A municipal water utility inspects its larger sewers from a van. It needs a tethered four-wheel inspection crawler with a zoom camera that lifts, rolls and tilts, so that an operator at street level can find cracks and side inlets without sending anyone into the pipe. The driver must also see behind when reversing.

The crew lowers the crawler by a hoist hook, 12 mm thick, onto the floor of a 1,200 mm chamber. It uses the van's existing console and its 200 m, 6 mm tether with six conductors and an aramid core. If power fails, the reel must be able to haul the crawler back. It works in sewage, grit and slime, and it will sometimes run head-on into an obstruction at full speed. It must survive that and go on working.

| Need | Target or limit |
|---|---|
| Yearly volume | 30 |
| Pipe bore | from 500 mm |
| Camera on the pipe's centre | 500 to 600 mm bores |
| Length without flexible tether | at most 1,150 mm |
| Mass | at most 25 kg |
| Speed | at least 25 m/min |
| Pull in a wet pipe | at least 120 N |
| Camera roll; tilt | endless; at least ±120° |
| Light forward | at least 1,000 lm |
| Supply | 48 V, at most 385 W |
| Sealing | IP68, 10 m of water |
| Proof load, hoist point and tether anchor | 1,000 N each |
| Build cost | at most €9,000 |

The designer's answer:

**What a 500 mm pipe leaves**

I start with 216 x 66 mm pneumatic tyres on a 244 mm track. In a 500 mm bore they touch the wall about 145 mm from the middle. That raises the crawler by 250 − √(250² − 145²) − 7.5 = 39 mm. The hoist eye's top stands 440 mm above the tyres' floor line, so it reaches 479 mm and leaves 21 mm.

The camera axis must stand 211 mm above the floor line in a 500 mm pipe, and 270 mm in a 600 mm pipe. A fixed head cannot do both. I give it 155 to 305 mm.

**Pull against mass**

On slime I assume a friction of 0.5, so pull comes from weight. Hull and cover hold about 1.02 litres of metal: 8.7 kg in brass or 2.8 kg in aluminium. With brass I estimate 28.6 kg in all, and 28.6 x 9.81 x 0.5 = 140 N, but that is 3.6 kg over the mass limit. With aluminium alone the crawler weighs 22.7 kg and the pull drops to about 111 N. I chose aluminium, with a stainless ballast plate of 340 x 100 x 8 mm under the hull, which puts the weight low: 28.6 − 5.9 + 2.1 = 24.8 kg and 122 N, with little reserve. On a flat floor the plate leaves 70 mm below it.

**Two motors for four driven wheels**

Four motors would double the gearmotors and their bridges, and a 128 mm motor does not fit across the 94 mm bay. Two 42 mm, 75 W gearmotors lie side by side along the hull instead. Each drives a front axle through a 2:1 bevel pair, and an 05B chain drives the rear axle. This saves cost as well as room.

Each motor gives 5.8 N m at 90 rpm, so a side gets about 11 N m at 45 rpm. That makes 45 x π x 0.216 = 30.5 m/min. The tyres slip before a side reaches its 18 N m peak: on dry, flat concrete at 0.7, it holds 0.7 x 122 N x 0.108 m = 9.2 N m, and about 10.5 in a 500 mm pipe. A worm drive would block recovery by the reel, while planetary and bevel gears can be driven backward.

**Keeping sewage out of turning joints**

Each 15 mm axle runs in a bearing in a stainless boss and another in a web of the hull. Two pressure-type seals face opposite ways, because the hull holds dry gas at about 1 bar while water pushes inward. They run on a hardened, ground 17 mm track, which stands above the key seats so that the lips pass clear. A greased guard turns with the axle, 0.4 mm off the boss. Screw holes in the hull's 8 mm side walls are blind.

**Raising the head level**

A single arm would pitch the head by its whole 32.5° swing. A parallelogram of 286 mm links keeps it level and folds back over the hull, which saves length. It lifts the head 150 mm.

I estimate 6 kg on the links: 59 N x 0.285 m = 17 N m. A 42 mm lever, 40.3 mm effective at the ends of its swing, turns that into about 420 N at the nut. The Tr10 x 2 screw and its 22 mm gearmotor give 800 N. The thread's lead angle is about 4°, under the friction angle of about 6° at a friction of 0.1, so it holds without a brake. The lifting frame's crosspiece starts 248 mm above the axles and clears the raised carrier by about 1.5 mm as drawn. An error of 0.27 mm at the nut's stop uses that up, so the tolerances must be added up before release.

**A neck that rolls endlessly and takes a central bump**

Endless roll rules out a plain cable, so a capsule slip ring sits in a hollow spindle. The fork turns on two angular contact bearings, back to back.

At 0.51 m/s the crawler carries ½ x 24.8 x 0.51² = 3.2 J. If the structure gives 2.5 mm, the peak is about 2 x 3.2 / 0.0025 = 2.6 kN. It passes from the fork cap's shoulder through the bearings to the spindle's shoulder, and through no screw. The bearings bear 8 kN. A bump on the lamp adds 2,600 N x 0.077 m = 200 N m, for which bearings and lamp post are still to be calculated.

The lamp, about 0.6 kg at 77 mm, needs 0.45 N m plus seal drag. A small gearmotor and a 17:98 gear pair give 0.95 N m at 26°/s. A friction clutch slips at 1.1 N m, so a sideways knock does not break the gearbox.

**Tilting inside the fork**

The camera hangs between two cheeks on trunnions, one of them hollow for its wires. The throat is 66 mm deep behind the tilt axis, and the camera's rear corners swing at no more than 60 mm. A 30:1 worm drive gives 0.5 N m at 25°/s, and its clutch slips at 0.6. The controller turns back at ±135°, and a pin stops the camera at ±138°.

**Lifting and hauling**

Two 25 x 10 mm uprights and a crosspiece carry an M8 eye with a 20 mm opening. At the tail, the tether's sleeve is clamped on a tow tube, so that the electrical plug bears no pull. At 1,000 N the tube's most loaded M5 screws see about 0.9 kN each. The tail bail swings clear of the tether, which runs under its bow.

**Processes for thirty a year**

Casting tools would not pay back at this volume. Hull, housings, fork and camera body are milled from solid; bosses, axles, hubs and rims are turned. Links, side plates and ballast are laser-cut, and the frame is sawn bar. The chain guard has thin walls and deep wells, so it is sintered in nylon. Hull, wheels, fork and housings are aluminium 6061, anodised where they are exposed. Most small wet parts are stainless. Motors, bearings, seals, chains, bevel gears, cameras and the slip ring are bought.

**Power and leads**

At their limits the drive motors take 2 x 48 V x 3.4 A = 326 W, and the 12 V rail 42 W, which makes about 373 W with converter losses. A brake chopper, its resistor on the hull's floor, holds the rail under 52 V. A sealed lead follows the lift. It has 205 mm between its glands, and the raised lift needs 199.

**Building and reaching it again**

Motors, rails and endless chains go in as one unit from above. The bevel wheels follow, then the stub axles are pushed through from outside by hand, with retaining compound at their inner ends. Lift housing and screw bracket are built on the cover, whose leads are long enough to raise it 150 mm for plugging. The chains are tensioned from outside by one screw a side, with the hull closed.

**Check against the brief**

- Volume: processes suit 30 a year.
- 500 mm pipe: met, with 21 mm over the eye.
- Camera centred in 500 to 600 mm: met.
- Length: met without the bumper, 1,003 mm over the bail and about 1,016 with the camera tilted. It will not go level through a narrower opening. Tipping it needs a second line, and the bail is not proved for that. Bail and pivots must first be proved at 1,000 N, like the hoist point, and may come out thicker.
- Mass: open until weighed; the estimate is about 24.8 kg against 25. The ballast plate goes on last, and its width is set on the scales because the rest is estimated. At least 24.5 kg must remain for 120 N of pull.
- Speed: met, 30.5 m/min on the flat and about 28.5 in a 500 mm pipe, where the tyres run on their shoulders.
- Pull: to be tested; 122 N at the assumed friction.
- Roll and tilt: met, endless and ±135°.
- Light: met, 1,050 + 270 = 1,320 lm. With the camera turned aside, 1,050 is too near the 1,000 and has to be measured.
- Rear view: met by a camera in the tail.
- Supply: not shown. About 373 W at the crawler's socket leaves 12 W for the current limits' tolerance, which has to be worked out, and the tether's loss comes on top. Whether the existing console can make up the voltage drop in 200 m of tether is to be tested.
- IP68 at 10 m: to be tested.
- Proof loads: met by calculation for the metal parts, and the eye is rated 140 kg. The frame's twelve M4 screws take 83 N each, and the tow tube's M5 screws 0.9 kN / 14.2 mm² = 63 MPa, against 210 for the softest A2. The aramid's grip in its potting is to be tested.
- Recovery by the reel: to be tested.
- Head-on bump: missed at full speed with the head raised. There is no bumper, and at full lift 2.6 kN would turn the links with 2,600 N x 0.172 m = 447 N m, which bends them. With the lift folded: missed too, by the sum. The weak spots are the lower links' 8 mm pivots, which take 2.8 kN at 4.5 mm, or about 250 MPa, and the camera's two tilt bearings. These take 1.3 kN each, above the static rating of about 0.8 kN for their size. A sprung bumper on the hull must meet the obstruction ahead of the head at every lift height, clear of the rolling lamp; until then the driver must slow down. Its stroke and its fit in a 500 mm bore have to be worked out and tested, and it may cost view and length, of which 1,150 − 1,016 = 134 mm is left, while its weight comes off the ballast.
- Hook and tether: met, by the 20 mm eye and a six-pin socket. How level the crawler hangs is to be tested.
- Cost: not costed; parts and machining must be priced against €9,000 before release. Two motors instead of four, no casting tools and bought drives serve it.

To the buyer: the model that follows still has no bumper and an unproved bail. Both hold up its release, and so do the open points above.

design.py (build123d, millimetres) builds the pieces and their assembly, and ends with product, the parts list, where each made piece names the folder of its shop programs. Its other words: bodies: what moves as one, the first standing still; joins: how the copies of a body hold; joints: a tree, each at 0 in the pose drawn; stops: copies that meet at the end of a range; loops: pins that close a linkage; couples: gears, screws, belts and cables; rolls: how it runs on the floor; cables: drawn only; order: each copy with the way it comes from, and how far; show: about six seconds of the product at work; along: threaded on before the wire is fixed; yearly: how many are made in a year; spec: the ratings, loads, sizes and flows of such a product; drives: what moves each axis; tools: tool points with their payload. Part 1 of 5:

FILE: design.py
"""Tethered four-wheel sewer inspection crawler with a lifting, rolling and tilting zoom camera.

It drives toward -Y and +X is its left. Heights on the tractor count from the axles.
Pieces of the head have Z forward and Y up; turned pieces have their axis on Z.
"""
import functools
import math

from build123d import *

# ---- Threads, fits and seals
PITCH = {1.6: 0.35, 2: 0.4, 2.5: 0.45, 3: 0.5, 4: 0.7, 5: 0.8, 6: 1, 8: 1.25}
CLEAR = {1.6: 1.8, 2: 2.4, 2.5: 2.9, 3: 3.4, 4: 4.5, 5: 5.5, 6: 6.6, 8: 9}
SUNK_HEAD = 2.24  # ISO 10642 head, in diameters
LEAD_IN = 0.5
SLIP, RUN, PRESS = 0.04, 0.06, 0.03  # off a spigot, off a journal, on a pressed part
TIGHT, SNUG = 0.02, 0.01  # off the seat of a dowel, and of a bearing
GROOVE = {1: (0.8, 1.4), 1.5: (1.15, 2.1), 2: (1.55, 2.7)}  # O-ring cord: depth and width of its groove

# ---- Wheels
TYRE_D, TYRE_W, TYRE_WALL, TREAD_BLOCKS = 216, 66, 6, 36
BEAD_D, BEAD_HALF = 101.6, 24  # bead seat of a 2.50-4 tyre
RIM_D, RIM_HALF, DISH_D = 124, 27, 94
INNER_WEB, OUTER_WEB, RIM_PILOT = 6, 12, 32
RIM_BOLTS, RIM_BOLT_CIRCLE = 6, 75  # from the inner side
WHEEL_SCREWS, WHEEL_SCREW_CIRCLE = 4, 44
VALVE_ANGLE, VALVE_R, VALVE_BED, VALVE_RISE, VALVE_TIP = -45, 42, 9, 17, (41, -21, 34)
WHEELBASE, WHEEL_X, AXLE_Z = 300, 122, TYRE_D / 2
AXLE_YS = (-WHEELBASE / 2, WHEELBASE / 2)

# ---- Hull
HULL_HALF, HULL_WALL, HULL_CORNER = 55, 8, 3
WALL_THREAD = 5.1  # every screw hole in the wall is blind
NOSE, TAIL, KEEL, FLOOR, DECK = -200, 215, -30, -25, 36
BALLAST, BALLAST_SCREWS = (100, 340, 8), [(0, s * y) for y in (142, 158) for s in (1, -1)]  # across, long, thick; its screws end blind under the axles' webs
CHIN_H, CHIN_ANGLE = 22, 30
BAY_HALF, BAY_FRONT, BAY_REAR, BAY_R = HULL_HALF - HULL_WALL, -184, TAIL - HULL_WALL, 10
WEB_HALF, WEB_TOP, WEB_REACH = 6, 11.5, 14  # webs for the axles' inner bearings
COVER_T, COVER_PLUG, COVER_RIM = 5, 6, 5  # its plug and rim
COVER_TOP = DECK + COVER_T
COVER_SCREWS = [(s * 51, -165 + 45 * k) for s in (1, -1) for k in range(9)] + [(s * x, y) for x, y in ((46, -192), (30, 211)) for s in (1, -1)]
NOSE_SCREWS = [(-11, 7), (11, 7)]
BOARD_Y, BOARD_W, POWER_L, CONTROL_L, BOARD_HOLES, BOARD_T = 83, 68, 96, 66, (48, 56), 1.6
BOARD_BOSS, BOARD_GAP, BOARD_LINK = 5, 11, (-29, 0)  # the control board plugs on the power board's 2.54 mm header
POWER_PLUGS = {"tether": (-9, 41.5), "rear camera": (-28, 37.5), "heat": (-28, 44), "brake": (26, 41.5), "left motor": (12, -42), "right motor": (-12, -42)}  # all open upward, clear of the control board
CONTROL_PLUGS = {"left encoder": (11, -28), "right encoder": (-11, -28), "lift": (-9, -20), "limits": (-13, -12), "head": (14, -17)}
PLUG_H, VH_PITCH = {"VH": 16.5, "PH": 8}, 3.96  # socket with its plug
LINK_ROWS, LINK_PITCH, LINK_SOCKET_H = 10, 2.54, 8.5
SADDLE_H, MOTOR_SADDLE = 4.1, (30, 4, 18)  # the floor rises under the motors' tails
PAD_Y, PAD_R, PAD_Z = 170, 8.5, FLOOR + SADDLE_H  # and behind the rear axle, where it cools the brake resistor
BRAKE_AT, BRAKE_BASE, BRAKE_BODY, BRAKE_HOLES = (26, 189.5), (38, 25.4, 2), (31.5, 9), 30.2  # SOT-227; body: long, high
BRAKE_TERMINALS, BRAKE_H, HEAT_LUG = [(-6.4, 6.4), (6.4, 6.4)], 14, (7.2, 0.5, 16, 3.4)  # lug: across, thick, long, barrel
PORT_Z, PORT_D, PORT_FLANGE, PORT_T, PORT_CIRCLE = 4, 30, 46, 6, 38  # rear camera
PORT_L, PORT_RING_AT, PORT_SET_AT = 16, -4, -12
REAR_CAMERA_D, REAR_CAMERA_L, REAR_GLASS = 19, 28, (24, 3)
REAR_GLASS_AT = PORT_T - REAR_GLASS[1] - 1
FILL_VALVE_AT = (-34, -15)  # the hull is filled with nitrogen

# ---- Axles and their drive, measured outward from the middle plane
AXLE_D, AXLE_END, TRACK_FROM, TRACK_TO = 15, 111.5, 59.3, 76  # the seals' track stands above the key seats, so their lips pass clear
B6002, B6800, B71805 = (15, 32, 9), (10, 19, 5), (25, 37, 7)  # bore, outside, width
WEB_JOURNAL = B6800[0] - SLIP  # the axle's inner end slides into its bearing by hand
AXLE_SEAL, ROLL_SEAL = (17, 30, 7), (28, 40, 7)
BOSS_SEAT, BOSS_IN, BOSS_OUT, BOSS_D = 38, 47.5, 75, 36  # 150 over the axle bosses
BOSS_FLANGE, BOSS_FLANGE_T, BOSS_SCREWS, BOSS_CIRCLE = 56, 6, 6, 47
SEAL_XS, SEAL_GUARD, GUARD_GAP = (59.5, 67.5), (40, 3, 6), 0.4  # guard: across, thick, skirt
CLIP_X, GEAR_X, SPROCKET_X, CHAIN_X, SHIM_T = 16.65, 18, 36.5, 42, 1
GEAR_KEY, HUB_KEY, KEY_XS = (5, 28), (5, 16), (32.3, 90)  # DIN 6885 A
HUB_D, HUB_FLANGE, HUB_FLANGE_T = 28, 56, 12
HUB_FACE, HUB_SEAT = WHEEL_X - INNER_WEB, AXLE_END + 0.5
CHAIN_PITCH, CHAIN_ROLLER, CHAIN_PLATE, CHAIN_PIN, SPROCKET_TEETH = 8, 5, 7.1, (2.3, 8.6), 15  # ISO 606 05B-1
CHAIN_LINKS = round(2 * WHEELBASE / CHAIN_PITCH + SPROCKET_TEETH)
SPROCKET_R = CHAIN_PITCH / 2 / math.sin(math.pi / SPROCKET_TEETH)
SHOE_Y, SHOE_L, SHOE_IN, SHOE_OUT, SHOE_DROP, SHOE_RAMP = 82, 48, 8.8, 4.7, 16, (6, 30)  # from the chain's middle; ramp: long, degrees
JACK_AT, JACK_L, JACK_PAD, JACK_NUT, COVER_PAD_X = (-1, 0), 35, (8, 2), (10, 8), 18  # each shoe's M6 screw passes a pad of the cover; nut: across flats, high
RAIL_IN, RAIL_OUT, RAIL_HALF, RAIL_REAR, RAIL_SCREWS, WEAR_STRIP = 37.5, 46.9, 15.6, 120, (7, 21.5), (10, 2)
BEVEL_M, BEVEL_TEETH, BEVEL_FACE = 1.5, (15, 30), 8
MOTOR_D, MOTOR_L, MOTOR_X, MOTOR_BACK = 42, 128, 21.2, 54  # MOTOR_BACK: its face behind the front axle
MOTOR_BOSS, MOTOR_CIRCLE, MOTOR_SHAFT = 25, 32, (10, 9, 25)  # shaft: across, over the flat, long
MOUNT_HALF, MOUNT_LANE, MOUNT_FLAT, MOUNT_T, MOUNT_SEAT = 42.25, 34, 8.75, 28.5, 6  # MOUNT_LANE clears the chain
MOUNT_TONGUE, MOUNT_DOWELS, MOUNT_DOWEL, MOUNT_FORK = (57.5, 13), (35, 80), (4, 24, 10), 77  # dowel: across, long, in the web; the fork's root
MOUNT_FOOT, MOUNT_BED_HALF, MOUNT_RELIEF = -18, 25, 0.3  # the mount bears only on its bed in the hull, and stands clear of the web
MOUNT_SCREWS, MOUNT_COUNTERBORE = (8, 21), (10, 9)  # counterbore: across, deep
MOUNT_TOP = WEB_TOP + MOUNT_TONGUE[1]
CASE_T, CASE_X, CASE_GAP, CASE_TAB = 1.5, 35, 0.3, 12  # the chain guard: its wall, how far out that stands, its play, its screws' tabs
CASE_AXLE, CASE_MOTOR, CASE_TROUGH, CASE_SCREW_X = (135, 174, 13), 16.5, (2.5, 6), 25  # room for the rear axle: from, to, high; its edge over the motors; trough: wide, deep
P_CLIP_D, P_CLIP_W, P_CLIP_T, P_CLIP_BEND, P_CLIP_HOLE, P_CLIP_REACH, P_CLIP_END = 4, 10, 1.2, 1, 4.4, 10, 5  # reach: from the screw to the lead
P_CLIP_LEGS, COVER_CLIP_AT, BRACKET_CLIP_ATS = 2 * P_CLIP_T + 0.2, (26, 76), [(17, 6), (-13, 6)]
PINION_BACK, PINION_END, PINION_BUSH = 24, 50.5, (24, 1.5)  # from the cones' apex; bush: flange, spigot's length
NEEDLE_ATS = (3, 15)  # two HK1512 carry each pinion
NEEDLE_BEARING_BORE = 15  # shaft diameter, inside the needles
NEEDLE_BEARING_OD = 21  # outside diameter, once pressed in
NEEDLE_BEARING_L = 12  # width
NEEDLE_BEARING_NEEDLE = 2  # needle diameter
NEEDLE_BEARING_N = 20  # needles
NEEDLE_BEARING_WALL = 1.0  # cup wall

# ---- Lifting frame and tail
FRAME_Y, FRAME_TOP, FRAME_FOOT, BAR_W, BAR_T, CROSS_H = -90, 296, -24, 25, 10, 48
FRAME_SCREWS, FRAME_SPOT_FACE = [(z, s * 6.5) for z in (-17, 4, 25) for s in (1, -1)], 2
CROSS_SCREW_DROPS, BLANK_SCREW_AT, EYE_TURN = (9, 39), (29, -18), 35
BAIL_D, BAIL_X, BAIL_END, BAIL_LEVEL, BAIL_RISE, BAIL_ANGLE, BAIL_BEND, BAIL_RANGE = 12, 30, 12, 76, 264, 25, 36, 113.95
BAIL_EYE = (22, 1.96 * BAIL_D, 0.4 * BAIL_D, 1.2 * BAIL_D)  # its ends are hammered flat: long, wide, thick, run-out
REST_FOOT, REST_ARM, REST_SCREWS = (16, -5, 34), (43, 14, 8), (2, 20)  # foot: thick, from, to; arm: reach, seat's length, tip's height; behind the rear wheels
SOCKET_ANGLE, SOCKET_THREAD = 15, (16, 1.5)
PLUG_AT, PLUG_L, PLUG_SPIGOT, PLUG_THREAD, PLUG_TAIL, PLUG_ROOM = 6, 34, (17, 7), (16, 1), 14, (10, 12)  # spigot and terminals' room: across, long
SLEEVE_D, SLEEVE_L, SLEEVE_ROOM, SLEEVE_COLLAR, TETHER_D = 22, 112, 60, (26, 20), 6
TOW_FLANGE, TOW_SCREWS = (34, 46, 7), [(sx * 11.5, sy * 17.5) for sx in (1, -1) for sy in (1, -1)]
TOW_D, TOW_L, TOW_THREAD, TOW_THREAD_L, TOW_COLLAR, TOW_NUT = 28, 58, (32, 1.5), 14, (30, 4), (40, 46, 66)  # nut: across, from, to
GLAND_THREAD, BOOT_TAP, BOOT_BEND, BOOT_ANGLE = (12, 1.5), 11, 70, 34

# ---- Lift: a parallelogram raised by a lead screw and a forked lever
LIFT_Y, LIFT_Z, SCREW_Z, LIFT_RANGE = 150, 66, 24.5, 32.5
LIFT_SHAFT, LIFT_SQUARE, LIFT_BUSH = 13, 9, (19, 22, 1.3)  # bush: seat, flange, flange's thickness
LINK_SQUARE_PLAY = 0.1  # off the shaft's outer squares; the end screws clamp the links on its shoulders
LIFT_NOSE, LIFT_CONE = 12, 15  # the shaft's ends pass its O-rings freely, and a cone of so many degrees leads them onto the journals
LIFT_COLLAR, LEVER_SQUARE, LEVER_CORNER, LEVER_HUB, LEVER_W = 16, 13.2, 1.8, 10.6, 12
LEVER_ARM, LEVER_NOSE, LEVER_NECK, LEVER_STEP, LEVER_ROOF = 42, 16, 8.4, 21, 31  # from the lift shaft
LEAD_SCREW, LIFT_NUT, NUT_CORE, NUT_PLAY = (10, 2), (31, 25, 16), 15, 0.2  # Tr10 x 2, which locks itself; nut: wide, long, high
NUT_TRAVEL = 2 * LEVER_ARM * math.sin(math.radians(LIFT_RANGE / 2))
NUT_STOP = round((NUT_TRAVEL + LIFT_NUT[1]) / 2, 1)  # the ends of the bracket's window stop the nut
BRACKET_HALF, BRACKET_DROP, BRACKET_FRONT, BRACKET_END = 24, 11.5, -38, 35.5
THRUST, THRUST_AT, THRUST_WEB, TAIL_BUSH = (6, 14, 5), 24.5, 4.5, (6, 8, 4)  # an F6-14M on each side of the web
LOCKNUT_AT = THRUST_AT + 2 * THRUST[2] + THRUST_WEB
SCREW_HUB, SCREW_SETS, SCREW_END = 11.4, (-30.7, -27), 47.5
HALL, LIMIT_AT = (4, 10), (13, 1)  # the limit switches trip just before the stops
LIFT_MOTOR, LIFT_MOTOR_SHAFT, LIFT_MOTOR_CIRCLE, LIFT_PLATE_T, LIFT_PLATE_SCREW = (22, 78), (5, 4.5, 16), 17, 3, 20.5
LIFT_RING_AT = -5
LINK_L, LINK_ANGLE, LINK_H, LINK_T, LINK_X, LINK_HUB = 286, 4.5, 16, 6, 24.5, 12
LIFT_SHAFT_END = LINK_X + LINK_T - 0.2
LINK_SQUARE_TURN = -LINK_ANGLE - LIFT_RANGE / 2  # the shaft's three squares are in line; the links' holes set them against the lever
LOWER_PIVOT = (-43, -16)  # from the upper one
PIN_D, PIN_L, LINK_BUSH = 8, 60, (10, 14, 1)
LINK_BUSH_BORE = PIN_D + 0.05  # reamed after pressing
PIVOT_L, PIVOT_SEAT = 18, 11  # the lower links' dowels in the lift housing; the tie keeps the links on them
PIVOT_SCREW = (PIN_D, 8, 6, 8, 13)  # shoulder: across, long; thread: across, long; head. It leaves the bent bail 2 of end play
TIE_D, TIE_AT = 10, 143
GUARD_SPAN, GUARD_T, GUARD_SCREWS = (62, 258), 2, (75, 160, 245)
TOWER_HALF, TOWER_FRONT, TOWER_TOP, TOWER_R = 23, -58, 13, 6  # the lift housing, from the lift shaft
TOWER_BASE = COVER_TOP - LIFT_Z
TOWER_ROOM, YOKE_ROOM = (18, -49, 45, 11), (33, -20, 20, -16)  # wide, from, to, high
TOWER_RING = (39.2, -54, 57, 6)  # wide, from, to, corner
TOWER_SCREWS = [(s * 14.5, 47) for s in (1, -1)]
BRACKET_SCREWS = [(s * 14.5, y) for y in (-30, 30) for s in (1, -1)]
TETHER_WAY = (16, 35, 44, 8)  # leads the tether's wires aside, clear of the thrust nut: out to, from, to, high
TOWER_GLAND_Z, SOCKET_AT, BAIL_PIVOT = -4, (60, -6), (31, -6)

# ---- Carrier, from the roll axis at its front face
CARRIER_Y, HEAD_Z = -205, 47
CARRIER_HALF, CARRIER_LOW, CARRIER_TOP, CARRIER_REAR, CARRIER_STEP = 31, -5, 49, 81, 17
TONGUE_L, TONGUE_LOW = 70, 29
PLATE_T, PLATE_FRONT, PLATE_REAR = 5, -7, 87
PLATE_WINDOW, PLATE_SCREWS = (49, 11, 56, 19), [(9, 20), (9, 40)]
HOOD_T, HOOD_LOW, HOOD_INSIDE, HOOD_SCREWS = 3, 19, CARRIER_HALF + 0.05, [(-55, 38), (-25, 40)]
LEAD_Z, LEAD_D = 7, 8  # way of the head's lead
LINK_REACH = (-LINK_L * math.cos(math.radians(LINK_ANGLE)), LINK_L * math.sin(math.radians(LINK_ANGLE)))
UPPER_PIN = (LIFT_Y + LINK_REACH[0] - CARRIER_Y, LIFT_Z + LINK_REACH[1] - HEAD_Z)
LINK_PINS = [UPPER_PIN, (UPPER_PIN[0] + LOWER_PIVOT[0], UPPER_PIN[1] + LOWER_PIVOT[1])]

# ---- Neck, measured forward from the carrier
NECK_FLANGE, NECK_FLANGE_T, NECK_L, NECK_THREAD = 54, 7, 27, (36, 1.5)
NECK_CIRCLE, NECK_ANGLES = 44, (12, 64, 116, 168)
SPIGOT_D, SPIGOT_L, CONTACT_D, CONTACT_KEY, DOWEL_R = 20, 12, 12, (3, 7.4), 13.3  # key: wide, out to
SPIGOT_AT, DOWEL_DEPTH = NECK_L - SPIGOT_L, 6
SPIGOT_RING_AT, SOCKET_INSERT_AT, CONTACT_L = SPIGOT_AT + 5, SPIGOT_AT - 5, 4.5
NUT_D, NUT_FROM, NUT_TO, SPINDLE_COLLAR = 46, 17, 38, (33.5, 7)
KEEPER_D, KEEPER_AT, KEEPER_L = 38, 46, 12
CAP_AT, CAP_T, TILT_AT = 75, 10, 207
SLIP_RING, SLIP_RING_AT = (12.5, 19), 95
ROLL_GUARD, ROLL_GUARD_HUB = (50, 3), (34, CAP_AT - GUARD_GAP - KEEPER_AT - KEEPER_L)  # across, long; under the hood

# ---- Fork, from the tilt axis
HEAD_ROLL, TILT_RANGE = 22, 138  # to the stops; the controller turns back at 135
FORK_HALF, FORK_TOP, FORK_LOW, FORK_EDGE = 40, 49, -54, 10
FORK_REAR = CAP_AT + CAP_T - TILT_AT
THROAT_HALF, THROAT_Z, THROAT_R = 33, -66, 5.5
UPPER_TIP, LOWER_TIP = (27, -48), (36, -22)  # radius, and where the taper starts
CREASE_Y, CREASE_ANGLE, FACET_ANGLE = -10, 4, 2
ROOM_D, ROOM_END, CAP_SPIGOT, MOTOR_ROOM_FLOOR = 75, -70, 6, 3
CAP_SCREWS, CAP_COUNTERBORE = [(s * 28, y) for y in (38, -41) for s in (1, -1)], 4.4
CAP_BOSS, CAP_BOSS_END, CAP_PLATE_T, CAP_PLATE_CIRCLE = 46, 36, 2, 41.5  # from the cap's rear face

# ---- Roll and tilt drives, inside the fork
ROLL_M, ROLL_TEETH, ROLL_FACE, ROLL_WEB = 0.5, (17, 98), 5, 2
ROLL_CENTRES = ROLL_M * sum(ROLL_TEETH) / 2
ROLL_SEAT, ROLL_SHOULDER, ROLL_SPACER = (11, 33), 33, 28.5  # the bearings' seat, from the cap's rear face like the levels below; bore of the cap's shoulder; across the inner rings' abutments
ROLL_CLIP = (38.2, 2.3, 1.5)  # snap ring SB 37: groove, wide, thick
ROLL_FLANGE, ROLL_BARREL, ROLL_FLATS, ROLL_HUB_END = (38.5, 40), (32, 1), 30, 51  # the clutch's hub; flange: from, to; barrel: thread, pitch
ROLL_LINING, ROLL_SHIM_T, ROLL_NUT = (42, 1), 1.5, (40, 3.5)  # across, thick
ROLL_SPRING = (33.2, 39.6, 0.5, 1.9)  # bore, outside, thick, working height; 3.55 high when free
ROLL_GEAR_AT = ROLL_FLANGE[1] + ROLL_LINING[1]
ROLL_SHIM_AT = ROLL_GEAR_AT + ROLL_WEB + ROLL_LINING[1]
ROLL_NUT_AT = ROLL_SHIM_AT + ROLL_SHIM_T + ROLL_SPRING[3]
SPINDLE_THREAD, SPINDLE_RELIEF, SPINDLE_END = (24, 1), (22.6, 40.5, 44), CAP_AT + 49.5  # relief: across, from, to
PINION_STUB, PINION_STEADY, PINION_STEADY_SCREWS = (6, 3.5), (9, 8, 15, 3), [(11.5, 2.2), (11.5, -2.2)]  # steady: wide, its foot from, to, its arm's thickness
MAGNET, MAGNET_R, MAGNET_SEAT = (3, 3), 9, 1  # the roll's magnet stands 2 proud of the magnetic spindle, 3.8 from its sensor
HEAD_BOARD_D, HEAD_BOARD_FLATS, HEAD_POST, HEAD_POST_CIRCLE, HEAD_POST_ANGLES = 71, 62, 40, 60, (0, 120, 240)
HEAD_PLUGS = {"slip ring": (-19, 0), "roll": (19, 21), "tilt": (4, 24), "home": (-6.5, 24), "camera": (-4, -24), "pod": (6.5, -24)}
GH_PITCH, HEAD_SLOT = 1.25, (22, 5)  # of the head's JST GH plugs; the slip ring's flat plug passes the slot
N20, N20_SHAFT, N20_APART = (12, 10, 32), (3, 2.5, 10), 9
CHEEK_FLOOR, CHEEK_COVER_T, CHEEK_COVER_END, CHEEK_RING = 41.5, 4, -96, 1.65
WIRE_Z, WIRE_SLOT = -80, (17, 8)  # the head's plugs pass through it
UPPER_ROOM, LOWER_ROOM = (-11, 11, -86, 11, 10.5), (-12, 21.6, -86, 11.5, 7.5)  # x from, to, z from, to, corner
UPPER_SCREWS = [(s * x, z) for x, z in ((16, -9), (24, -50), (24, -90)) for s in (1, -1)]
LOWER_SCREWS = [(s * x, z) for x, z in ((10, 19), (26.3, -20), (26.3, -55), (25, -90)) for s in (1, -1)]
TILT_M, TILT_TEETH, TILT_WORM_D, TILT_WORM_L, TILT_WORM_HUB, TILT_FACE = 0.6, 30, 8, 9, 5.6, 5
TILT_HELIX = math.asin(TILT_M / TILT_WORM_D)
TILT_CENTRES = (TILT_WORM_D + TILT_M * TILT_TEETH / math.cos(TILT_HELIX)) / 2
TILT_Y, TILT_MOTOR_Z, TILT_BLOCK_T = -CHEEK_FLOOR - N20[1] / 2, -12, 1.5
TILT_BLOCK_SCREWS, TILT_COUNTERBORE = [(-11, -6), (-11, -15)], 4
WORM_STUB, WORM_FLOAT, TILT_SHIFT = (3, 4), 0.1, 1.5  # the drive goes in so far aside, then into mesh
STEADY_H, STEADY_SCREW = 8.5, (16.9, 6.9)
TRUNNION_IN, TRUNNION_COLLAR, TRUNNION_BORE, TRUNNION_STUB, TRUNNION_SET = 23, 12.5, 6, 8, 26.5
TRUNNION_RINGS, TRUNNION_FLAT, SEAL_RING_SEAT = (30.5, 34.8), (0.6, 4.2), (16, 2)
DISC_SPRING, DISCS = (8.2, 16, 0.6, 0.71), 3  # DIN 2093 B: bore, outside, thick, working height; 1.05 high when free
STOP_R, STOP_PIN, STOP_GROOVE, TILT_HOME = 19, (4, 24), (4.4, 2.5), (-5, -38)

# ---- Camera
CAMERA_W, CAMERA_H, CAMERA_CHAMFER, CAMERA_FRONT, CAMERA_REAR = 78, 64, 8, 46, -46
FACE_T = 6
CAMERA_MOUTH = CAMERA_FRONT - FACE_T
CAMERA_ROOM, CAMERA_FLOOR = (64, 46, 8.5), -38
FACE_SCREWS = [(sx * 13, sy * 28) for sx in (1, -1) for sy in (1, -1)]
FACE_RING = [(34.5, 24.8, 7), (6.5, 24.8, 5), (3, 29.8, 5)]  # corners of a quarter of its O-ring: inside the face's screws, outside the trunnions' set screws
LENS_GLASS, LENS_HOLE, LENS_RING, LENS_SEAT = (34, 3), 29, 38, 4.5
RING_LEDS = [(sx * 26.5, sy * 17.5) for sx in (1, -1) for sy in (1, -1)]
RING_LENS, LASER_GLASS, LASER, LASERS = (14, 2, 11), (12, 2), (6, 14), [(28.5, 0), (-28.5, 0)]
RING_SEAT = RING_LENS[1] + LEAD_IN
RING_BOARD, RING_SCREWS = (62, 44.5, 7), [(16, 17.5), (-16, -17.5)]
RING_PLUGS = {"head": (-4.5, 18.5), "zoom": (6, 18.5), "left laser": (20.5, 0), "right laser": (-20.5, 0)}
HATCH_Z, HATCH, HATCH_T, HATCH_OPENING, HATCH_SCREWS, PURGE_Z, GRIP_DEPTH = -14, (51, 47), 4, (30, 24), (40, 38), -7, 1.6
HATCH_EDGE, HATCH_BEVEL, HATCH_STEP = 1.2, 3, (3, 1.2)  # its chamfer, the bevel of its front and the step at its rear
HATCH_RING = (35, 29, 7.5)
ZOOM, ZOOM_BARREL, CRADLE_T, CRADLE_SCREW, ZOOM_SCREW = (36, 34, 60), (27, 17), 2, 24, 10

# ---- Lamp pod
POD_Y, POD_ARCH, POD_H, POD_SPAN = 77, 260, 41, 44  # middle height, radius of the arch, height, half the centre line
POD_FRONT, POD_REAR, POD_EDGE, BEZEL_T = 32, -14, 6, 3
POD_WALL, POD_FLOOR, POD_RING = 7.5, 16, 5.7  # its O-ring lies so far inside the outline
BEZEL_INSET, BEZEL_LAND = 0.3, 17.6  # its screws, from the centre line
POD_MOUTH = POD_FRONT - BEZEL_T
POD_LEDS, POD_LENS = (-40.5, -13.5, 13.5, 40.5), (22, 24.5, 11)
POST_D, POST_Z, POST_TOP = 27, 3, 57
POST_SPIGOT, POST_END, POST_RING_AT, POST_SET_AT, POST_FLAT, POST_FLAT_H = 12, 69.5, 60.5, 66, 5.2, 3.4
POST_BORE, POST_DOWEL, POST_DOWELS = 6.5, (4, 10), [(9.8, POST_Z), (-9.8, POST_Z)]
POD_BOARD_SCREWS = (-27, 27)


# ---- Drawing helpers
UP = (Align.CENTER, Align.CENTER, Align.MIN)
DOWN = (Align.CENTER, Align.CENTER, Align.MAX)
X, Y, Z = Vector(1, 0, 0), Vector(0, 1, 0), Vector(0, 0, 1)


def polar(r, degrees):
    return r * math.cos(math.radians(degrees)), r * math.sin(math.radians(degrees))


def circle_of(d, count, start=0):
    return [polar(d / 2, start + 360 * k / count) for k in range(count)]


def facing(origin, way, x_dir=None):
    """A place whose Z points the given way."""
    return Plane(origin, z_dir=way, x_dir=x_dir).location


def on_top(points, z):
    return [Pos(x, y, z) for x, y in points]


def underneath(points, z):
    return [facing((x, y, z), -Z, X) for x, y in points]


def on_sides(points, half):
    return [facing((s * half, y, z), X * s, Z) for s in (1, -1) for y, z in points]


def outline(points, plane=Plane.XY):
    """A polygon; a third number rounds that corner, or chamfers it if it is negative."""
    with BuildSketch(plane) as drawn:
        with BuildLine():
            Polyline(*[p[:2] for p in points], close=True)
        make_face()
        for p in points:
            if len(p) > 2:
                corner = drawn.vertices().sort_by_distance((p[0], p[1], 0))[0]
                fillet(corner, p[2]) if p[2] > 0 else chamfer(corner, -p[2])
    return drawn.sketch


def turned(*points):
    """Half the section of a round piece, from (diameter, z) corners."""
    return outline([(p[0] / 2, *p[1:]) for p in points], Plane.XZ)


def pad(x0, x1, y0, y1, r, plane=Plane.XY):
    with BuildSketch(plane) as drawn:
        with Locations(((x0 + x1) / 2, (y0 + y1) / 2)):
            RectangleRounded(x1 - x0, y1 - y0, r)
    return drawn.sketch


def slab(x0, x1, y0, y1, z0, z1, mode=Mode.ADD):
    with Locations((x0, y0, z0)):
        Box(x1 - x0, y1 - y0, z1 - z0, align=Align.MIN, mode=mode)


def level(y):
    """The plan of a head piece at height y; it extrudes downward."""
    return Plane.XZ.offset(-y)


def drill(places, d, depth, lead_in=0):
    with Locations(*places):
        Cylinder(d / 2, depth, align=DOWN, mode=Mode.SUBTRACT)
        if lead_in:
            Cone(d / 2 - lead_in, d / 2 + lead_in, 2 * lead_in, align=DOWN, mode=Mode.SUBTRACT)


def tap(places, m, depth, pitch=None):
    """A blind thread, with its core hole two pitches deeper."""
    pitch = pitch or PITCH[m]
    drill(places, m, depth)
    drill(places, round((m - pitch) * 20 + 0.01) / 20 if m != 8 else 6.8, depth + 2 * pitch)


def countersink(places, m, depth):
    drill(places, CLEAR[m], depth)
    with Locations(*places):
        Cone(m / 2, SUNK_HEAD * m / 2, (SUNK_HEAD - 1) * m / 2, align=DOWN, mode=Mode.SUBTRACT)


def ring_groove(d, z, cord, gap=SLIP, inside=False):
    """Corners of an O-ring's groove about z, on a shaft that enters the bore d or in a bore round the shaft d."""
    depth, width = GROOVE[cord]
    face, root = (d + gap, d + 2 * depth) if inside else (d - gap, d - 2 * depth)
    return [(face, z - width / 2), (root, z - width / 2), (root, z + width / 2), (face, z + width / 2)]


def face_groove(plan, plane):
    """Plan of the groove for a 1.5 cord along a plan's outline."""
    half = GROOVE[1.5][1] / 2
    with BuildSketch(plane) as groove:
        for grow, mode in ((half, Mode.ADD), (-half, Mode.SUBTRACT)):
            add(Face(plan.face().outer_wire().offset_2d(grow)), mode=mode)
    return groove.sketch


def key_plan(d, z, key):
    """Floor of a DIN 6885 seat on the +X side of a shaft."""
    with BuildSketch(Plane.YZ.offset(d / 2 - 0.6 * key[0])) as seat:
        with Locations((0, z)):
            SlotOverall(key[1], key[0], rotation=90)
    return seat.sketch


def key_seat(d, z, key):
    extrude(key_plan(d, z, key), key[0], mode=Mode.SUBTRACT)


def keyway_top(d, key):
    return d / 2 + 0.4 * key[0] + 0.3


def keyway(d, key):
    with Locations((keyway_top(d, key) / 2, 0)):
        Box(keyway_top(d, key), key[0], 4 * HULL_HALF, mode=Mode.SUBTRACT)


def d_section(shaft, play=0):
    with BuildSketch() as drawn:
        Circle((shaft[0] + play) / 2)
        with Locations((shaft[1] + play / 2, 0)):
            Rectangle(shaft[0], 2 * shaft[0], mode=Mode.SUBTRACT)
    return drawn.sketch


def tooth_gap(m, teeth, backlash, shift=0):
    """The gap between two 20 degree involute teeth, on the +X axis."""
    r = m * teeth / 2
    base, root, top = r * math.cos(math.radians(20)), r - (1.25 - shift) * m, r + (1.25 + shift) * m
    involute = lambda at: math.tan(a := math.acos(min(base / at, 1))) - a
    half = lambda at: (math.pi * m / 2 + backlash - 2 * shift * m * math.tan(math.radians(20))) / 2 / r + involute(at) - involute(r)
    start = max(base, root)
    flank = [(at * math.cos(half(at)), at * math.sin(half(at))) for at in (start, (2 * start + top) / 3, top)]
    foot = (root * math.cos(half(root)), root * math.sin(half(root)))
    with BuildSketch() as gap:
        with BuildLine():
            for s in (1, -1):
                ThreePointArc(*[(x, s * y) for x, y in flank])
                if start > root:
                    Line((foot[0], s * foot[1]), (flank[0][0], s * flank[0][1]))
            for x, y in (foot, flank[2]):
                Line((x, y), (x, -y))
        make_face()
    return gap.sketch.face()


def cut_teeth(m, teeth, z0, z1, backlash, helix=0, gaps=None):
    """Spur or right-handed helical teeth; a tooth lies on +X at z = 0."""
    m /= math.cos(helix)
    gap, twist = tooth_gap(m, teeth, backlash), math.degrees(math.tan(helix) / (m * teeth / 2))
    cutter = Solid.make_loft([(Pos(0, 0, z) * Rot(0, 0, twist * z) * gap).outer_wire() for z in (z0, z1)], ruled=True) if helix else Solid.extrude(Pos(0, 0, z0) * gap, Z * (z1 - z0))
    add([cutter.rotate(Axis.Z, 360 / teeth * k) for k in gaps or [k + 0.5 for k in range(teeth)]], mode=Mode.SUBTRACT)


def worm_form(m, d, helix):
    """Lead, root diameter and width at the root of a single-start worm."""
    lead = math.pi * m / math.cos(helix)
    return lead, d - 2.5 * m, lead / 2 + 0.06 * m - 2.5 * m * math.tan(math.radians(20))


def cut_worm(m, d, helix, length):
    """A right-handed groove that lies on +X at z = 0."""
    lead, root, width = worm_form(m, d, helix)
    flare = 2.4 * m * math.tan(math.radians(20))
    groove = outline([(root / 2, -width / 2), (root / 2 + 2.4 * m, -width / 2 - flare), (root / 2 + 2.4 * m, width / 2 + flare), (root / 2, width / 2)], Plane.XZ)
    turn = Solid.sweep(groove.face(), Wire([Edge.make_helix(lead, lead, d / 2)]), is_frenet=True)
    turns = math.ceil(length / 2 / lead + 0.5)
    for k in range(-turns, turns):
        add(Pos(0, 0, k * lead) * turn, mode=Mode.SUBTRACT)


# ---- Standard parts
@functools.cache
def make_screw(standard, m, length):
    """ISO 4762 cap, 7380 button, 7045 pan, 10642 countersunk or 4026 set screw."""
    key = {1.6: 1.3, 2: 1.5, 2.5: 2, 3: 2.5, 4: 3, 5: 4, 6: 5, 8: 6}[m] * (1 if standard == 4762 else 0.8 if standard != 4026 else 0.6)
    tip = [(0, -length), (m, -length, -0.12 * m)]
    if standard == 4762:
        d, top = {2: 3.8, 2.5: 4.5, 3: 5.5, 4: 7, 5: 8.5, 6: 10, 8: 13}[m], m
        head = [(m, 0), (d, 0), (d, top, -0.1 * m)]
    elif standard == 10642:
        top, head = 0, [(m, -(SUNK_HEAD - 1) * m / 2), (SUNK_HEAD * m, 0)]
    elif standard == 4026:
        top, head = 0, [(m, 0)]
    else:
        d, top = {3: 5.7, 4: 7.6, 5: 9.5, 8: 14}[m] if standard == 7380 else 2 * m, m * (0.55 if standard == 7380 else 0.8)
        head = [(m, 0), (d, 0), (d, 0.25 * top), (0.66 * d, top, 0.4 * m)]
    with BuildPart() as screw:
        revolve(turned(*tip, *head, (0, top)), Axis.Z)
        with BuildSketch(Plane.XY.offset(top)):
            RegularPolygon(key / 2, 6, major_radius=False)
        extrude(amount=-0.42 * m, mode=Mode.SUBTRACT)
    return screw.part


@functools.cache
def make_ring(bore, d, width):
    """Washer, shim or sleeve."""
    with BuildPart() as ring:
        revolve(turned((bore, 0), (d, 0), (d, width), (bore, width)), Axis.Z)
    return ring.part


@functools.cache
def make_disc(d, length):
    """Window, dowel or magnet."""
    with BuildPart() as disc:
        revolve(turned((0, 0), (d, 0, -0.2), (d, length, -0.2), (0, length)), Axis.Z)
    return disc.part


@functools.cache
def make_bearing_ring(size, outer):
    bore, d, width = size
    part_line = bore + 0.32 * (d - bore)
    seat, back = (d, part_line + 0.4) if outer else (bore, part_line)
    with BuildPart() as ring:
        revolve(turned((seat, 0, -0.3), (back, 0), (back, width), (seat, width, -0.3)), Axis.Z)
    return ring.part


def make_thrust_washer(housing):
    """Housing washer of a thrust ball bearing, or its shaft washer with the balls."""
    bore, d, height = THRUST
    low, high = (0.7 * height, height) if housing else (0, 0.7 * height)
    with BuildPart() as washer:
        revolve(turned((bore + 0.2 * housing, low), (d - 0.2 * (not housing), low, -0.2), (d - 0.2 * (not housing), high, -0.2), (bore + 0.2 * housing, high)), Axis.Z)
    return washer.part


def make_needle_bearing_cup():
    with BuildPart() as cup:
        Cylinder(NEEDLE_BEARING_OD / 2, NEEDLE_BEARING_L)
        fillet(cup.edges().filter_by(GeomType.CIRCLE), 0.8 * NEEDLE_BEARING_WALL)  # drawn and rolled over
        Cylinder(NEEDLE_BEARING_OD / 2 - NEEDLE_BEARING_WALL, NEEDLE_BEARING_L - 2 * NEEDLE_BEARING_WALL, mode=Mode.SUBTRACT)
        Cylinder(NEEDLE_BEARING_BORE / 2 + 0.2 * NEEDLE_BEARING_NEEDLE, NEEDLE_BEARING_L, mode=Mode.SUBTRACT)  # the lips keep the cage in
    return Pos(0, 0, NEEDLE_BEARING_L / 2) * cup.part


def make_needle_bearing_needles():
    middle, room = (NEEDLE_BEARING_BORE + NEEDLE_BEARING_NEEDLE) / 2, NEEDLE_BEARING_L - 2 * NEEDLE_BEARING_WALL
    with BuildPart() as needles:
        Cylinder(middle + 0.25 * NEEDLE_BEARING_NEEDLE, room - 0.2)  # the cage
        Cylinder(middle - 0.2 * NEEDLE_BEARING_NEEDLE, room, mode=Mode.SUBTRACT)
        with PolarLocations(middle, NEEDLE_BEARING_N):
            Cylinder(NEEDLE_BEARING_NEEDLE / 2 - 0.01, room - 0.4 * NEEDLE_BEARING_NEEDLE - 0.6)
    return Pos(0, 0, NEEDLE_BEARING_L / 2) * needles.part


def make_disc_spring():
    """As it is squeezed; its outer edge stands on z = 0."""
    bore, d, thick, height = DISC_SPRING
    with BuildPart() as spring:
        revolve(turned((d, 0), (d, thick), (bore, height), (bore, height - thick)), Axis.Z)
    return spring.part


def make_lock_nut(m, flats, metal, height):
    """Hexagon nut with a plastic ring in its collar."""
    with BuildPart() as nut:
        with BuildSketch():
            RegularPolygon(flats / 2, 6, major_radius=False)
        extrude(amount=metal)
        revolve(turned((0, metal), (0.94 * flats, metal), (0.94 * flats, height, 0.7), (0, height)), Axis.Z)
        drill([Pos(0, 0, height)], m, height)
    return nut.part


def make_sealing_nut():
    """The polyamide ring in its collar seals on the thread and on the face under it."""
    flats, height = JACK_NUT
    with BuildPart() as nut:
        with BuildSketch(Plane.XY.offset(height)):
            RegularPolygon(flats / 2, 6, major_radius=False)
        extrude(amount=-0.7 * height)
        Cylinder(0.49 * flats, height, align=UP)
        drill([Pos(0, 0, height)], 6, height)
    return nut.part


def make_wave_washer():
    """Three waves, at its working height."""
    bore, d, thick, height = ROLL_SPRING
    rise = (height - thick) / 2
    edges = [Edge.make_spline([(*polar(across / 2, a), rise + polar(rise, 3 * a)[0]) for a in range(0, 360, 10)], periodic=True) for across in (bore, d)]
    with BuildPart() as washer:
        extrude(Face.make_surface_from_curves(*edges), thick, dir=Z)
    return washer.part


def make_p_clip():
    """Closed; the origin lies under its screw, and the lead runs along Y."""
    r, bend, upper = (P_CLIP_D + P_CLIP_T) / 2, P_CLIP_BEND + P_CLIP_T / 2, P_CLIP_LEGS - P_CLIP_T / 2
    middle = r + P_CLIP_T / 2
    fall = math.degrees(math.asin((middle - upper - bend) / (r + bend)))
    knee = polar(r + bend, fall)[0] - P_CLIP_REACH
    with BuildPart() as clip:
        with BuildLine(Plane.XZ) as path:
            Line((P_CLIP_END, P_CLIP_T / 2), (-P_CLIP_REACH, P_CLIP_T / 2))
            CenterArc((-P_CLIP_REACH, middle), r, -90, -270 - fall)
            CenterArc((knee, upper + bend), bend, 180 - fall, 90 + fall)
            Line((knee, upper), (P_CLIP_END, upper))
        with BuildSketch(Plane((P_CLIP_END, 0, P_CLIP_T / 2), x_dir=Y, z_dir=-X)):
            Rectangle(P_CLIP_W, P_CLIP_T)
        sweep(path=path.line)
        drill([Pos(0, 0, P_CLIP_LEGS)], P_CLIP_HOLE, P_CLIP_LEGS)
        fillet(clip.edges().filter_by(Axis.Z).group_by(Axis.X)[-1], 0.4 * P_CLIP_W)
    return clip.part


def make_strip(width, length, thick):
    with BuildPart() as strip:
        Box(width, length, thick, align=UP)
    return strip.part


@functools.cache
def make_o_ring(bore, cord):
    with BuildPart() as ring:
        Torus((bore + cord) / 2, cord / 2)
    return ring.part


def make_cord_ring(plan, cord=1.5):
    """An O-ring as it lies in its groove, along a plan's outline."""
    path = plan.face().outer_wire()
    with BuildPart() as ring:
        with BuildSketch(Plane(path @ 0, z_dir=path % 0)):
            Circle(cord / 2)
        sweep(path=path)
    return ring.part


@functools.cache
def make_shaft_seal(size):
    """Pressure type with a short, stiff lip, in the sizes of DIN 3760; its open side faces +Z."""
    d, h, w = size[0], size[1] - size[0], size[2]
    case = [(0.93, 0), (1, 0.1), (1, 0.9), (0.93, 1), (0.76, 1), (0.72, 0.95), (0.72, 0.28)]
    lip = [(0.34, 0.28), (0.3, 0.36), (0.36, 0.45), (0.36, 0.68), (0.23, 0.75), (0, 0.52), (0.1, 0.28), (0.12, 0)]
    with BuildPart() as seal:
        revolve(turned(*[(d + a * h, b * w) for a, b in case], *[(d + 2 * a * w, b * w) for a, b in lip]), Axis.Z)
    return seal.part


@functools.cache
def make_key(key):
    """DIN 6885 A, lying in its seat: +X is outward."""
    with BuildPart() as made:
        with BuildSketch(Plane.YZ.offset(-0.6 * key[0])):
            SlotOverall(key[1], key[0], rotation=90)
        extrude(amount=key[0])
    return made.part


def make_clip(groove, d, thick, mouth):
    """E-clip or snap ring, open toward -X."""
    with BuildPart() as clip:
        with BuildSketch():
            Circle(d / 2)
            Circle(groove / 2, mode=Mode.SUBTRACT)
            with Locations((-d / 2, 0)):
                Rectangle(d, mouth, mode=Mode.SUBTRACT)
        extrude(amount=thick)
    return clip.part


@functools.cache
def make_standoff(length):
    with BuildPart() as post:
        with BuildSketch():
            RegularPolygon(2.75, 6, major_radius=False)
        extrude(amount=length)
        Cylinder(1.5, 6, align=DOWN)
        drill([Pos(0, 0, length)], 3, 7)
    return post.part


def make_shoulder_screw(d, length, m, thread, head):
    with BuildPart() as screw:
        revolve(turned((0, -thread), (m, -thread, -0.5), (m, 0), (d - 0.03, 0), (d - 0.03, length), (head, length), (head, length + 0.7 * d, -0.5), (0, length + 0.7 * d)), Axis.Z)
        with BuildSketch(Plane.XY.offset(length + 0.7 * d)):
            RegularPolygon(d / 4, 6, major_radius=False)
        extrude(amount=-0.4 * d, mode=Mode.SUBTRACT)
    return screw.part


def make_link_bush():
    d, flange, thick = LINK_BUSH
    with BuildPart() as bush:
        revolve(turned((LINK_BUSH_BORE, -thick), (flange, -thick), (flange, 0), (d + PRESS, 0), (d + PRESS, LINK_T, -0.3), (LINK_BUSH_BORE, LINK_T)), Axis.Z)
    return bush.part


def make_gland():
    """M12 x 1.5 cable gland."""
    m = GLAND_THREAD[0]
    with BuildPart() as gland:
        revolve(turned((TETHER_D + 2, -7), (m, -7, -0.6), (m, 8), (14, 8), (14, 18, 3), (TETHER_D, 18), (TETHER_D, 0), (TETHER_D + 2, 0)), Axis.Z)
        for z, height in ((0, 3), (6, 8)):
            with BuildSketch(Plane.XY.offset(z)):
                RegularPolygon(7.5, 6, major_radius=False)
                Circle(TETHER_D / 2, mode=Mode.SUBTRACT)
            extrude(amount=height)
    return gland.part


BOOT_PLACES = [Pos(BOOT_BEND, 0, 0) * Rot(0, BOOT_ANGLE * k / 4, 0) * Pos(-BOOT_BEND, 0, 0) for k in range(5)]
BOOT_END = BOOT_PLACES[-1]


def make_tether_boot():
    with BuildPart() as boot:
        for first, last, mode in ((14, 10, Mode.ADD), (TETHER_D, TETHER_D, Mode.SUBTRACT)):
            loft([place * Face(Wire.make_circle((first + (last - first) * k / 4) / 2)) for k, place in enumerate(BOOT_PLACES)], mode=mode)
        revolve(turned((TETHER_D, 0), (TETHER_D, -13), (GLAND_THREAD[0], -13, -0.6), (GLAND_THREAD[0], -5), (17, -5), (17, 0, -1)), Axis.Z)
    return boot.part


def make_eye_bolt():
    """DIN 580 M8."""
    with BuildPart() as bolt:
        revolve(turned((0, -13), (8, -13, -0.75), (8, 0), (20, 0), (20, 2.7), (4.5, 6), (0, 6)), Axis.Z)
        with Locations(Location((0, 0, 18), (90, 0, 0))):
            Torus(14, 4)
    return bolt.part


def make_fill_valve():
    """Schrader tank valve, M8, with its cap."""
    with BuildPart() as valve:
        revolve(turned((0, -HULL_WALL), (8, -HULL_WALL, -0.6), (8, 7), (10, 7), (10, 18, 1.5), (0, 18)), Axis.Z)
        with BuildSketch():
            RegularPolygon(6, 6, major_radius=False)
        extrude(amount=4)
    return valve.part


def make_purge_plug():
    with BuildPart() as plug:
        revolve(turned((0, -HATCH_T), (3, -HATCH_T, -0.3), (3, 0), (9, 0), (9, 5, 1.2), (0, 5)), Axis.Z)
        with BuildSketch(Plane.XY.offset(5)):
            RegularPolygon(1.25, 6, major_radius=False)
        extrude(amount=-2.5, mode=Mode.SUBTRACT)
    return plug.part


# ---- Bought units
def make_gear_motor(d, length, boss, circle, count, m, shaft, start):
    """Planetary gear motor with an encoder; its face lies on z = 0."""
    gearbox = 0.4 * length
    with BuildPart() as motor:
        revolve(turned((0, -length), (d - 4, -length, 1), (d - 4, 10 - length), (d - 0.4, 10 - length), (d - 0.4, -gearbox), (d, -gearbox), (d, 0, -0.4), (boss, 0), (boss, 2, -0.3), (shaft[0] + RUN, 2), (shaft[0] + RUN, -8), (0, -8)), Axis.Z)
        drill(on_top(circle_of(circle, count, start), 0), m, 2 * m)
    return motor.part


def make_motor_shaft(shaft, inside=7.9, plain=3):
    with BuildPart() as made:
        extrude(d_section(shaft), shaft[2])
        with Locations((0, 0, plain)):
            Cylinder(shaft[0] / 2, inside + plain, align=DOWN)
    return made.part


def make_micro_motor():
    """N20 gear motor with an encoder."""
    w, h, length = N20
    with BuildPart() as motor:
        with BuildSketch():
            Circle(w / 2)
            Rectangle(w, h, mode=Mode.INTERSECT)
        extrude(amount=4 - length)
        Box(w, h, 9, align=DOWN)
        Cylinder(2, 0.8, align=UP)
        with Locations((0, 0, -length)):
            Cylinder(4.5, 4, align=UP)
        with Locations((0, 0, 3 - length)):
            Box(w, h, 1, align=UP)
        drill([Pos(0, 0, 0.8)], N20_SHAFT[0] + RUN, 4.9)
        drill(on_top(circle_of(N20_APART, 2), 0), 1.6, 3)
    return motor.part

def make_bevel(wheel):
    """Straight bevel wheel or pinion; the cones meet at the origin and the teeth lie toward +Z."""
    teeth, shift = BEVEL_TEETH[wheel], -0.3 if wheel else 0.3
    cone = math.atan2(teeth, BEVEL_TEETH[not wheel])
    reach = BEVEL_M * math.hypot(*BEVEL_TEETH) / 2
    toe = 1 - BEVEL_FACE / reach
    heel = lambda up, k=1: (2 * k * (reach * math.sin(cone) + up * math.cos(cone)), k * (reach * math.cos(cone) - up * math.sin(cone)))
    tip, root = (1 + shift) * BEVEL_M, (shift - 1.7) * BEVEL_M
    if wheel:
        front, back = GEAR_X - MOTOR_X, SPROCKET_X - MOTOR_X
        hub = [(heel(root)[0], back), (AXLE_D, back, -1), (AXLE_D, front), (23, front), (23, heel(root, toe)[1])]
    else:
        hub = [(heel(root)[0], PINION_BACK), (NEEDLE_BEARING_BORE - SNUG, PINION_BACK), (NEEDLE_BEARING_BORE - SNUG, PINION_END, -LEAD_IN), (0, PINION_END), (0, heel(root, toe)[1])]
    virtual = teeth / math.cos(cone)
    back_cone = lambda k: Plane((0, 0, k * reach / math.cos(cone)), x_dir=(math.cos(cone), 0, -math.sin(cone)), z_dir=(math.sin(cone), 0, math.cos(cone))).location
    cutter = Solid.make_loft([(back_cone(k) * tooth_gap(BEVEL_M * k, virtual, 0.1 * k, shift)).outer_wire() for k in (toe - 0.04, 1.04)], ruled=True)
    with BuildPart() as gear:
        revolve(turned(heel(root, toe), heel(tip, toe), heel(tip), heel(root), *hub), Axis.Z)
        add([cutter.rotate(Axis.Z, 360 / teeth * (k + 0.5)) for k in range(teeth)], mode=Mode.SUBTRACT)
        if wheel:
            keyway(AXLE_D, GEAR_KEY)
        else:
            extrude(d_section(MOTOR_SHAFT, SLIP), PINION_END, mode=Mode.SUBTRACT)
    return gear.part


def make_sprocket(hub_from, phase):
    """05B sprocket with a finished bore; its teeth lie about z = 0."""
    seat = CHAIN_ROLLER / 2 + 0.1
    with BuildPart() as sprocket:
        with BuildSketch():
            Circle(SPROCKET_R + 2.2)
            with PolarLocations(SPROCKET_R, SPROCKET_TEETH, phase):
                Circle(seat, mode=Mode.SUBTRACT)
                Polygon(polar(seat, -120), (3, -seat - 2), (3, seat + 2), polar(seat, 120), align=None, mode=Mode.SUBTRACT)
        extrude(amount=1.4, both=True)
        revolve(turned((0, hub_from - CHAIN_X), (24, hub_from - CHAIN_X, -0.3), (24, BOSS_IN - SHIM_T - CHAIN_X, -0.3), (0, BOSS_IN - SHIM_T - CHAIN_X)), Axis.Z)
        drill([Pos(0, 0, BOSS_IN - SHIM_T - CHAIN_X)], AXLE_D, CHAIN_X, 1)
        keyway(AXLE_D, GEAR_KEY)
    return sprocket.part


def chain_links():
    """Where each link lies, clockwise from the top of the front sprocket."""
    run, wrap, pins = WHEELBASE / CHAIN_PITCH, SPROCKET_TEETH / 2, []
    for s in range(CHAIN_LINKS):
        half, s = divmod(s, run + wrap)
        pin = Vector(s * CHAIN_PITCH - WHEELBASE / 2, SPROCKET_R) if s < run else Vector(WHEELBASE / 2, 0) + Vector(polar(SPROCKET_R, 90 - (s - run) * 360 / SPROCKET_TEETH))
        pins.append(-pin if half else pin)
    return [Location((p + q) / 2, (0, 0, math.degrees(math.atan2(q.Y - p.Y, q.X - p.X)))) for p, q in zip(pins, pins[1:] + pins[:1])]


def make_chain():
    """05B-1 roller chain: inner and outer plates on rollers and pins. It is riveted endless, for a connecting link would not pass the bevel wheel."""
    places = chain_links()
    with BuildPart() as chain:
        for start, z, thick in ((0, 1.5, 0.9), (1, 2.4, 0.8)):
            for side in (1, -1):
                with BuildSketch(Plane.XY.offset(side * z)):
                    with Locations(*places[start::2]):
                        SlotCenterToCenter(CHAIN_PITCH, CHAIN_PLATE - 0.6 * start)
                extrude(amount=side * thick)
        for d, length in ((CHAIN_ROLLER, 3), CHAIN_PIN):
            with BuildSketch():
                with Locations(*[place * Pos(-CHAIN_PITCH / 2, 0) for place in places]):
                    Circle(d / 2)
            extrude(amount=length / 2, both=True)
    return chain.part


def tyre_section(inset):
    """Half the tyre's outline, or with an inset that of the room inside it."""
    toe = BEAD_HALF - 2 * inset
    start = (RIM_D / 2 - 3, toe) if inset else (RIM_D / 2 + 0.5, toe)
    shoulder = (TYRE_D / 2 - 7.5 - 0.75 * inset, TYRE_W / 2 - 10 - 0.65 * inset)
    with BuildSketch(Plane.XZ) as drawn:
        with BuildLine():
            Polyline((TYRE_D / 2 - inset, 0), (BEAD_D / 2, 0), (BEAD_D / 2, toe), start)
            ThreePointArc(start, (80, TYRE_W / 2 - inset), shoulder)
            RadiusArc(shoulder, (TYRE_D / 2 - inset, 0), 39 - inset)
        make_face()
    return drawn.sketch_local


def make_tyre():
    side, crown = TYRE_W / 2, TYRE_D / 2
    with BuildPart() as tyre:
        with BuildSketch(Plane.XZ):
            add(tyre_section(0))
            add(tyre_section(TYRE_WALL), mode=Mode.SUBTRACT)
            with Locations((crown, 5.5), (crown - 2.5, 14)):
                Rectangle(5, 1.8, mode=Mode.SUBTRACT)  # grooves round the crown
            with Locations((91.5, side - 3.3), (70, side - 3.1)):
                Circle(1.2)  # ribs on the side wall
            mirror(about=Plane.XZ)
        revolve(axis=Axis.Z)
        for way in (1, -1):
            with Locations(*[Rot(0, 0, 360 / TREAD_BLOCKS * (k + (way > 0) / 2)) * Location((crown - 7, 0, way * (side - 10)), (0, -way * 42, 0)) * Rot(way * 16, 0, 0) for k in range(TREAD_BLOCKS)]):
                Box(7, 3.2, 24, mode=Mode.SUBTRACT)  # slots between the shoulder blocks
    return tyre.part


def make_inner_tube():
    """The inflated tube with its bent valve, which lies toward +X and leans along the rim."""
    tip, knee, elbow = Vector(VALVE_TIP), Vector(VALVE_R, 0, 4.5), Vector(VALVE_R, 0, VALVE_RISE)
    with BuildPart() as tube:
        with BuildSketch(Plane.XZ) as section:
            add(tyre_section(TYRE_WALL))
            mirror(about=Plane.XZ)
            add(offset(section.sketch_local, -1.2, mode=Mode.PRIVATE), mode=Mode.SUBTRACT)
        revolve(axis=Axis.Z)
        with Locations(facing(knee, X)):
            Cylinder(3.5, BEAD_D / 2 + 0.6 - VALVE_R, align=UP)
        with Locations(knee, elbow):
            Sphere(3.8)
        for a, b in ((knee, elbow), (elbow, tip)):
            with Locations(facing(a, b - a)):
                Cylinder(3.2, (b - a).length - 1, align=UP)
        with Locations(facing(tip, tip - elbow)):
            Cylinder(4.4, 11, align=DOWN)
    return tube.part


def make_tether_socket():
    """Keyed six-pin bulkhead socket; the plug is pushed on and seals on its barrel."""
    with BuildPart() as socket:
        revolve(turned((0, -11), (SOCKET_THREAD[0], -11, -0.8), (SOCKET_THREAD[0], 0), (18, 0), (18, 18, -0.8), (14, 18), (14, 8), (0, 8)), Axis.Z)
        with BuildSketch():
            RegularPolygon(11, 6, major_radius=False)
        extrude(amount=4)
        with Locations(*on_top([(0, 0), *circle_of(8, 5)], 8)):
            Cylinder(0.8, 7, align=UP)
        with Locations((6.6, 0, 8)):
            Box(1.6, 2, 9, align=UP)
    return socket.part


def make_tether_plug():
    """Its spigot carries the O-ring that seals the sleeve."""
    m, (spigot, length), (room, depth), end = PLUG_THREAD[0], PLUG_SPIGOT, PLUG_ROOM, PLUG_L + PLUG_TAIL
    step = PLUG_L + length - LEAD_IN
    with BuildPart() as plug:
        revolve(turned((18 + SLIP, 0), (21, 0, -LEAD_IN), (21, PLUG_L), (spigot - SLIP, PLUG_L), *ring_groove(spigot, PLUG_L + length / 2, 1.5), (spigot - SLIP, step, -0.3), (m, step), (m, end, -0.6),
                       (room, end), (room, PLUG_L - depth), (0, PLUG_L - depth), (0, 12.5), (18 + SLIP, 12.5)), Axis.Z)
    return plug.part


def make_tether_potting():
    """Resin that fills plug and sleeve round the tether's terminals and its splayed aramid."""
    (room, depth), chamber, bore, top = PLUG_ROOM, PLUG_THREAD[0] - PLUG_THREAD[1], GLAND_THREAD[0] - GLAND_THREAD[1], SLEEVE_L - BOOT_TAP
    wall = [(room, -depth), (room, PLUG_TAIL), (chamber, PLUG_TAIL), (chamber, SLEEVE_ROOM), (bore, SLEEVE_ROOM), (bore, top)]
    with BuildPart() as resin:
        revolve(turned((TETHER_D, -depth), *[(d - SLIP, z) for d, z in wall], (TETHER_D, top)), Axis.Z)
    return resin.part


def make_brake_resistor():
    (long, wide, thick), (body, height), holes = BRAKE_BASE, BRAKE_BODY, circle_of(BRAKE_HOLES, 2)
    with BuildPart() as resistor:
        extrude(pad(-long / 2, long / 2, -wide / 2, wide / 2, 4), thick)
        extrude(pad(-body / 2, body / 2, -wide / 2, wide / 2, 2), height)
        drill(on_top(holes, height), 8, height - thick)
        drill(on_top(holes, thick), 4.2, thick)
        with Locations(*on_top(BRAKE_TERMINALS, height)):
            Cylinder(3.5, BRAKE_H - height, align=UP)  # the terminals with their screws
    return resistor.part


def make_heat_sensor():
    """Thermistor in a ring lug; its barrel lies toward -X."""
    across, thick, long, barrel = HEAT_LUG
    with BuildPart() as lug:
        Cylinder(across / 2, thick, align=UP)
        slab(-long, 0, -barrel / 2, barrel / 2, 0, thick)
        with Locations(facing((-long, 0, (barrel + thick) / 2), X)):
            Cylinder(barrel / 2, long / 2, align=UP)
        drill([Pos(0, 0, thick)], 4.3, thick)
    return lug.part


def make_rear_camera():
    with BuildPart() as camera:
        revolve(turned((0, -REAR_CAMERA_L), (REAR_CAMERA_D - SLIP, -REAR_CAMERA_L, -1), (REAR_CAMERA_D - SLIP, 0, -0.5), (9, 0), (7, -1.5), (0, -1.5)), Axis.Z)
        drill(on_top(circle_of(14, 8), 0), 3, 1)
    return camera.part


def make_zoom_block():
    w, h, length = ZOOM
    with BuildPart() as block:
        extrude(pad(-w / 2, w / 2, -h / 2, h / 2, 2), length)
        revolve(turned((0, length), (ZOOM_BARREL[0], length), (ZOOM_BARREL[0], length + ZOOM_BARREL[1], -0.5), (22, length + ZOOM_BARREL[1]), (14, length + ZOOM_BARREL[1] - 3), (0, length + ZOOM_BARREL[1] - 2)), Axis.Z)
        drill(underneath(circle_of(2 * ZOOM_SCREW, 2), 0), 2, 5)
    return block.part


def make_slip_ring():
    """Capsule whose rotor, at +Z, is led round by its own wires."""
    # rotor and case are drawn as one
    d, length = SLIP_RING
    with BuildPart() as capsule:
        revolve(turned((0, 0), (d - SLIP, 0, -0.4), (d - SLIP, length, -0.4), (5, length), (5, length + 4, -0.3), (0, length + 4)), Axis.Z)
    return capsule.part


def contact_key(z, play=0):
    """Plan of the rib that clocks an insert, or of its keyway."""
    with BuildSketch(Plane.XY.offset(z)) as key:
        with Locations((0, -CONTACT_KEY[1] / 2)):
            SlotOverall(CONTACT_KEY[1] - play, CONTACT_KEY[0] - play, rotation=90)
    return key.sketch


def make_contact_insert(pins):
    """One half of the head's twelve-way connector."""
    with BuildPart() as insert:
        revolve(turned((0, 0), (CONTACT_D - SLIP, 0, -0.3), (CONTACT_D - SLIP, CONTACT_L, -0.3), (0, CONTACT_L)), Axis.Z)
        extrude(contact_key(0, SLIP), CONTACT_L)
        contacts = [*circle_of(8.4, 9), *circle_of(3.4, 3)]
        if pins:
            with Locations(*on_top(contacts, 0)):
                Cylinder(0.45, 3.5, align=DOWN)
        else:
            drill(on_top(contacts, CONTACT_L), 1, 3.8)
    return insert.part


def make_link_half(pins):
    """Header or socket between the two boards in the hull."""
    # the solder tails are left off
    height = BOARD_GAP - LINK_SOCKET_H if pins else LINK_SOCKET_H
    with BuildPart() as half:
        Box(2 * LINK_PITCH, LINK_ROWS * LINK_PITCH, height, align=UP)
        with Locations((0, 0, height * pins)), GridLocations(LINK_PITCH, LINK_PITCH, 2, LINK_ROWS):
            Box(0.64, 0.64, 6, align=UP) if pins else Box(0.9, 0.9, 7, align=UP, mode=Mode.SUBTRACT)
    return half.part
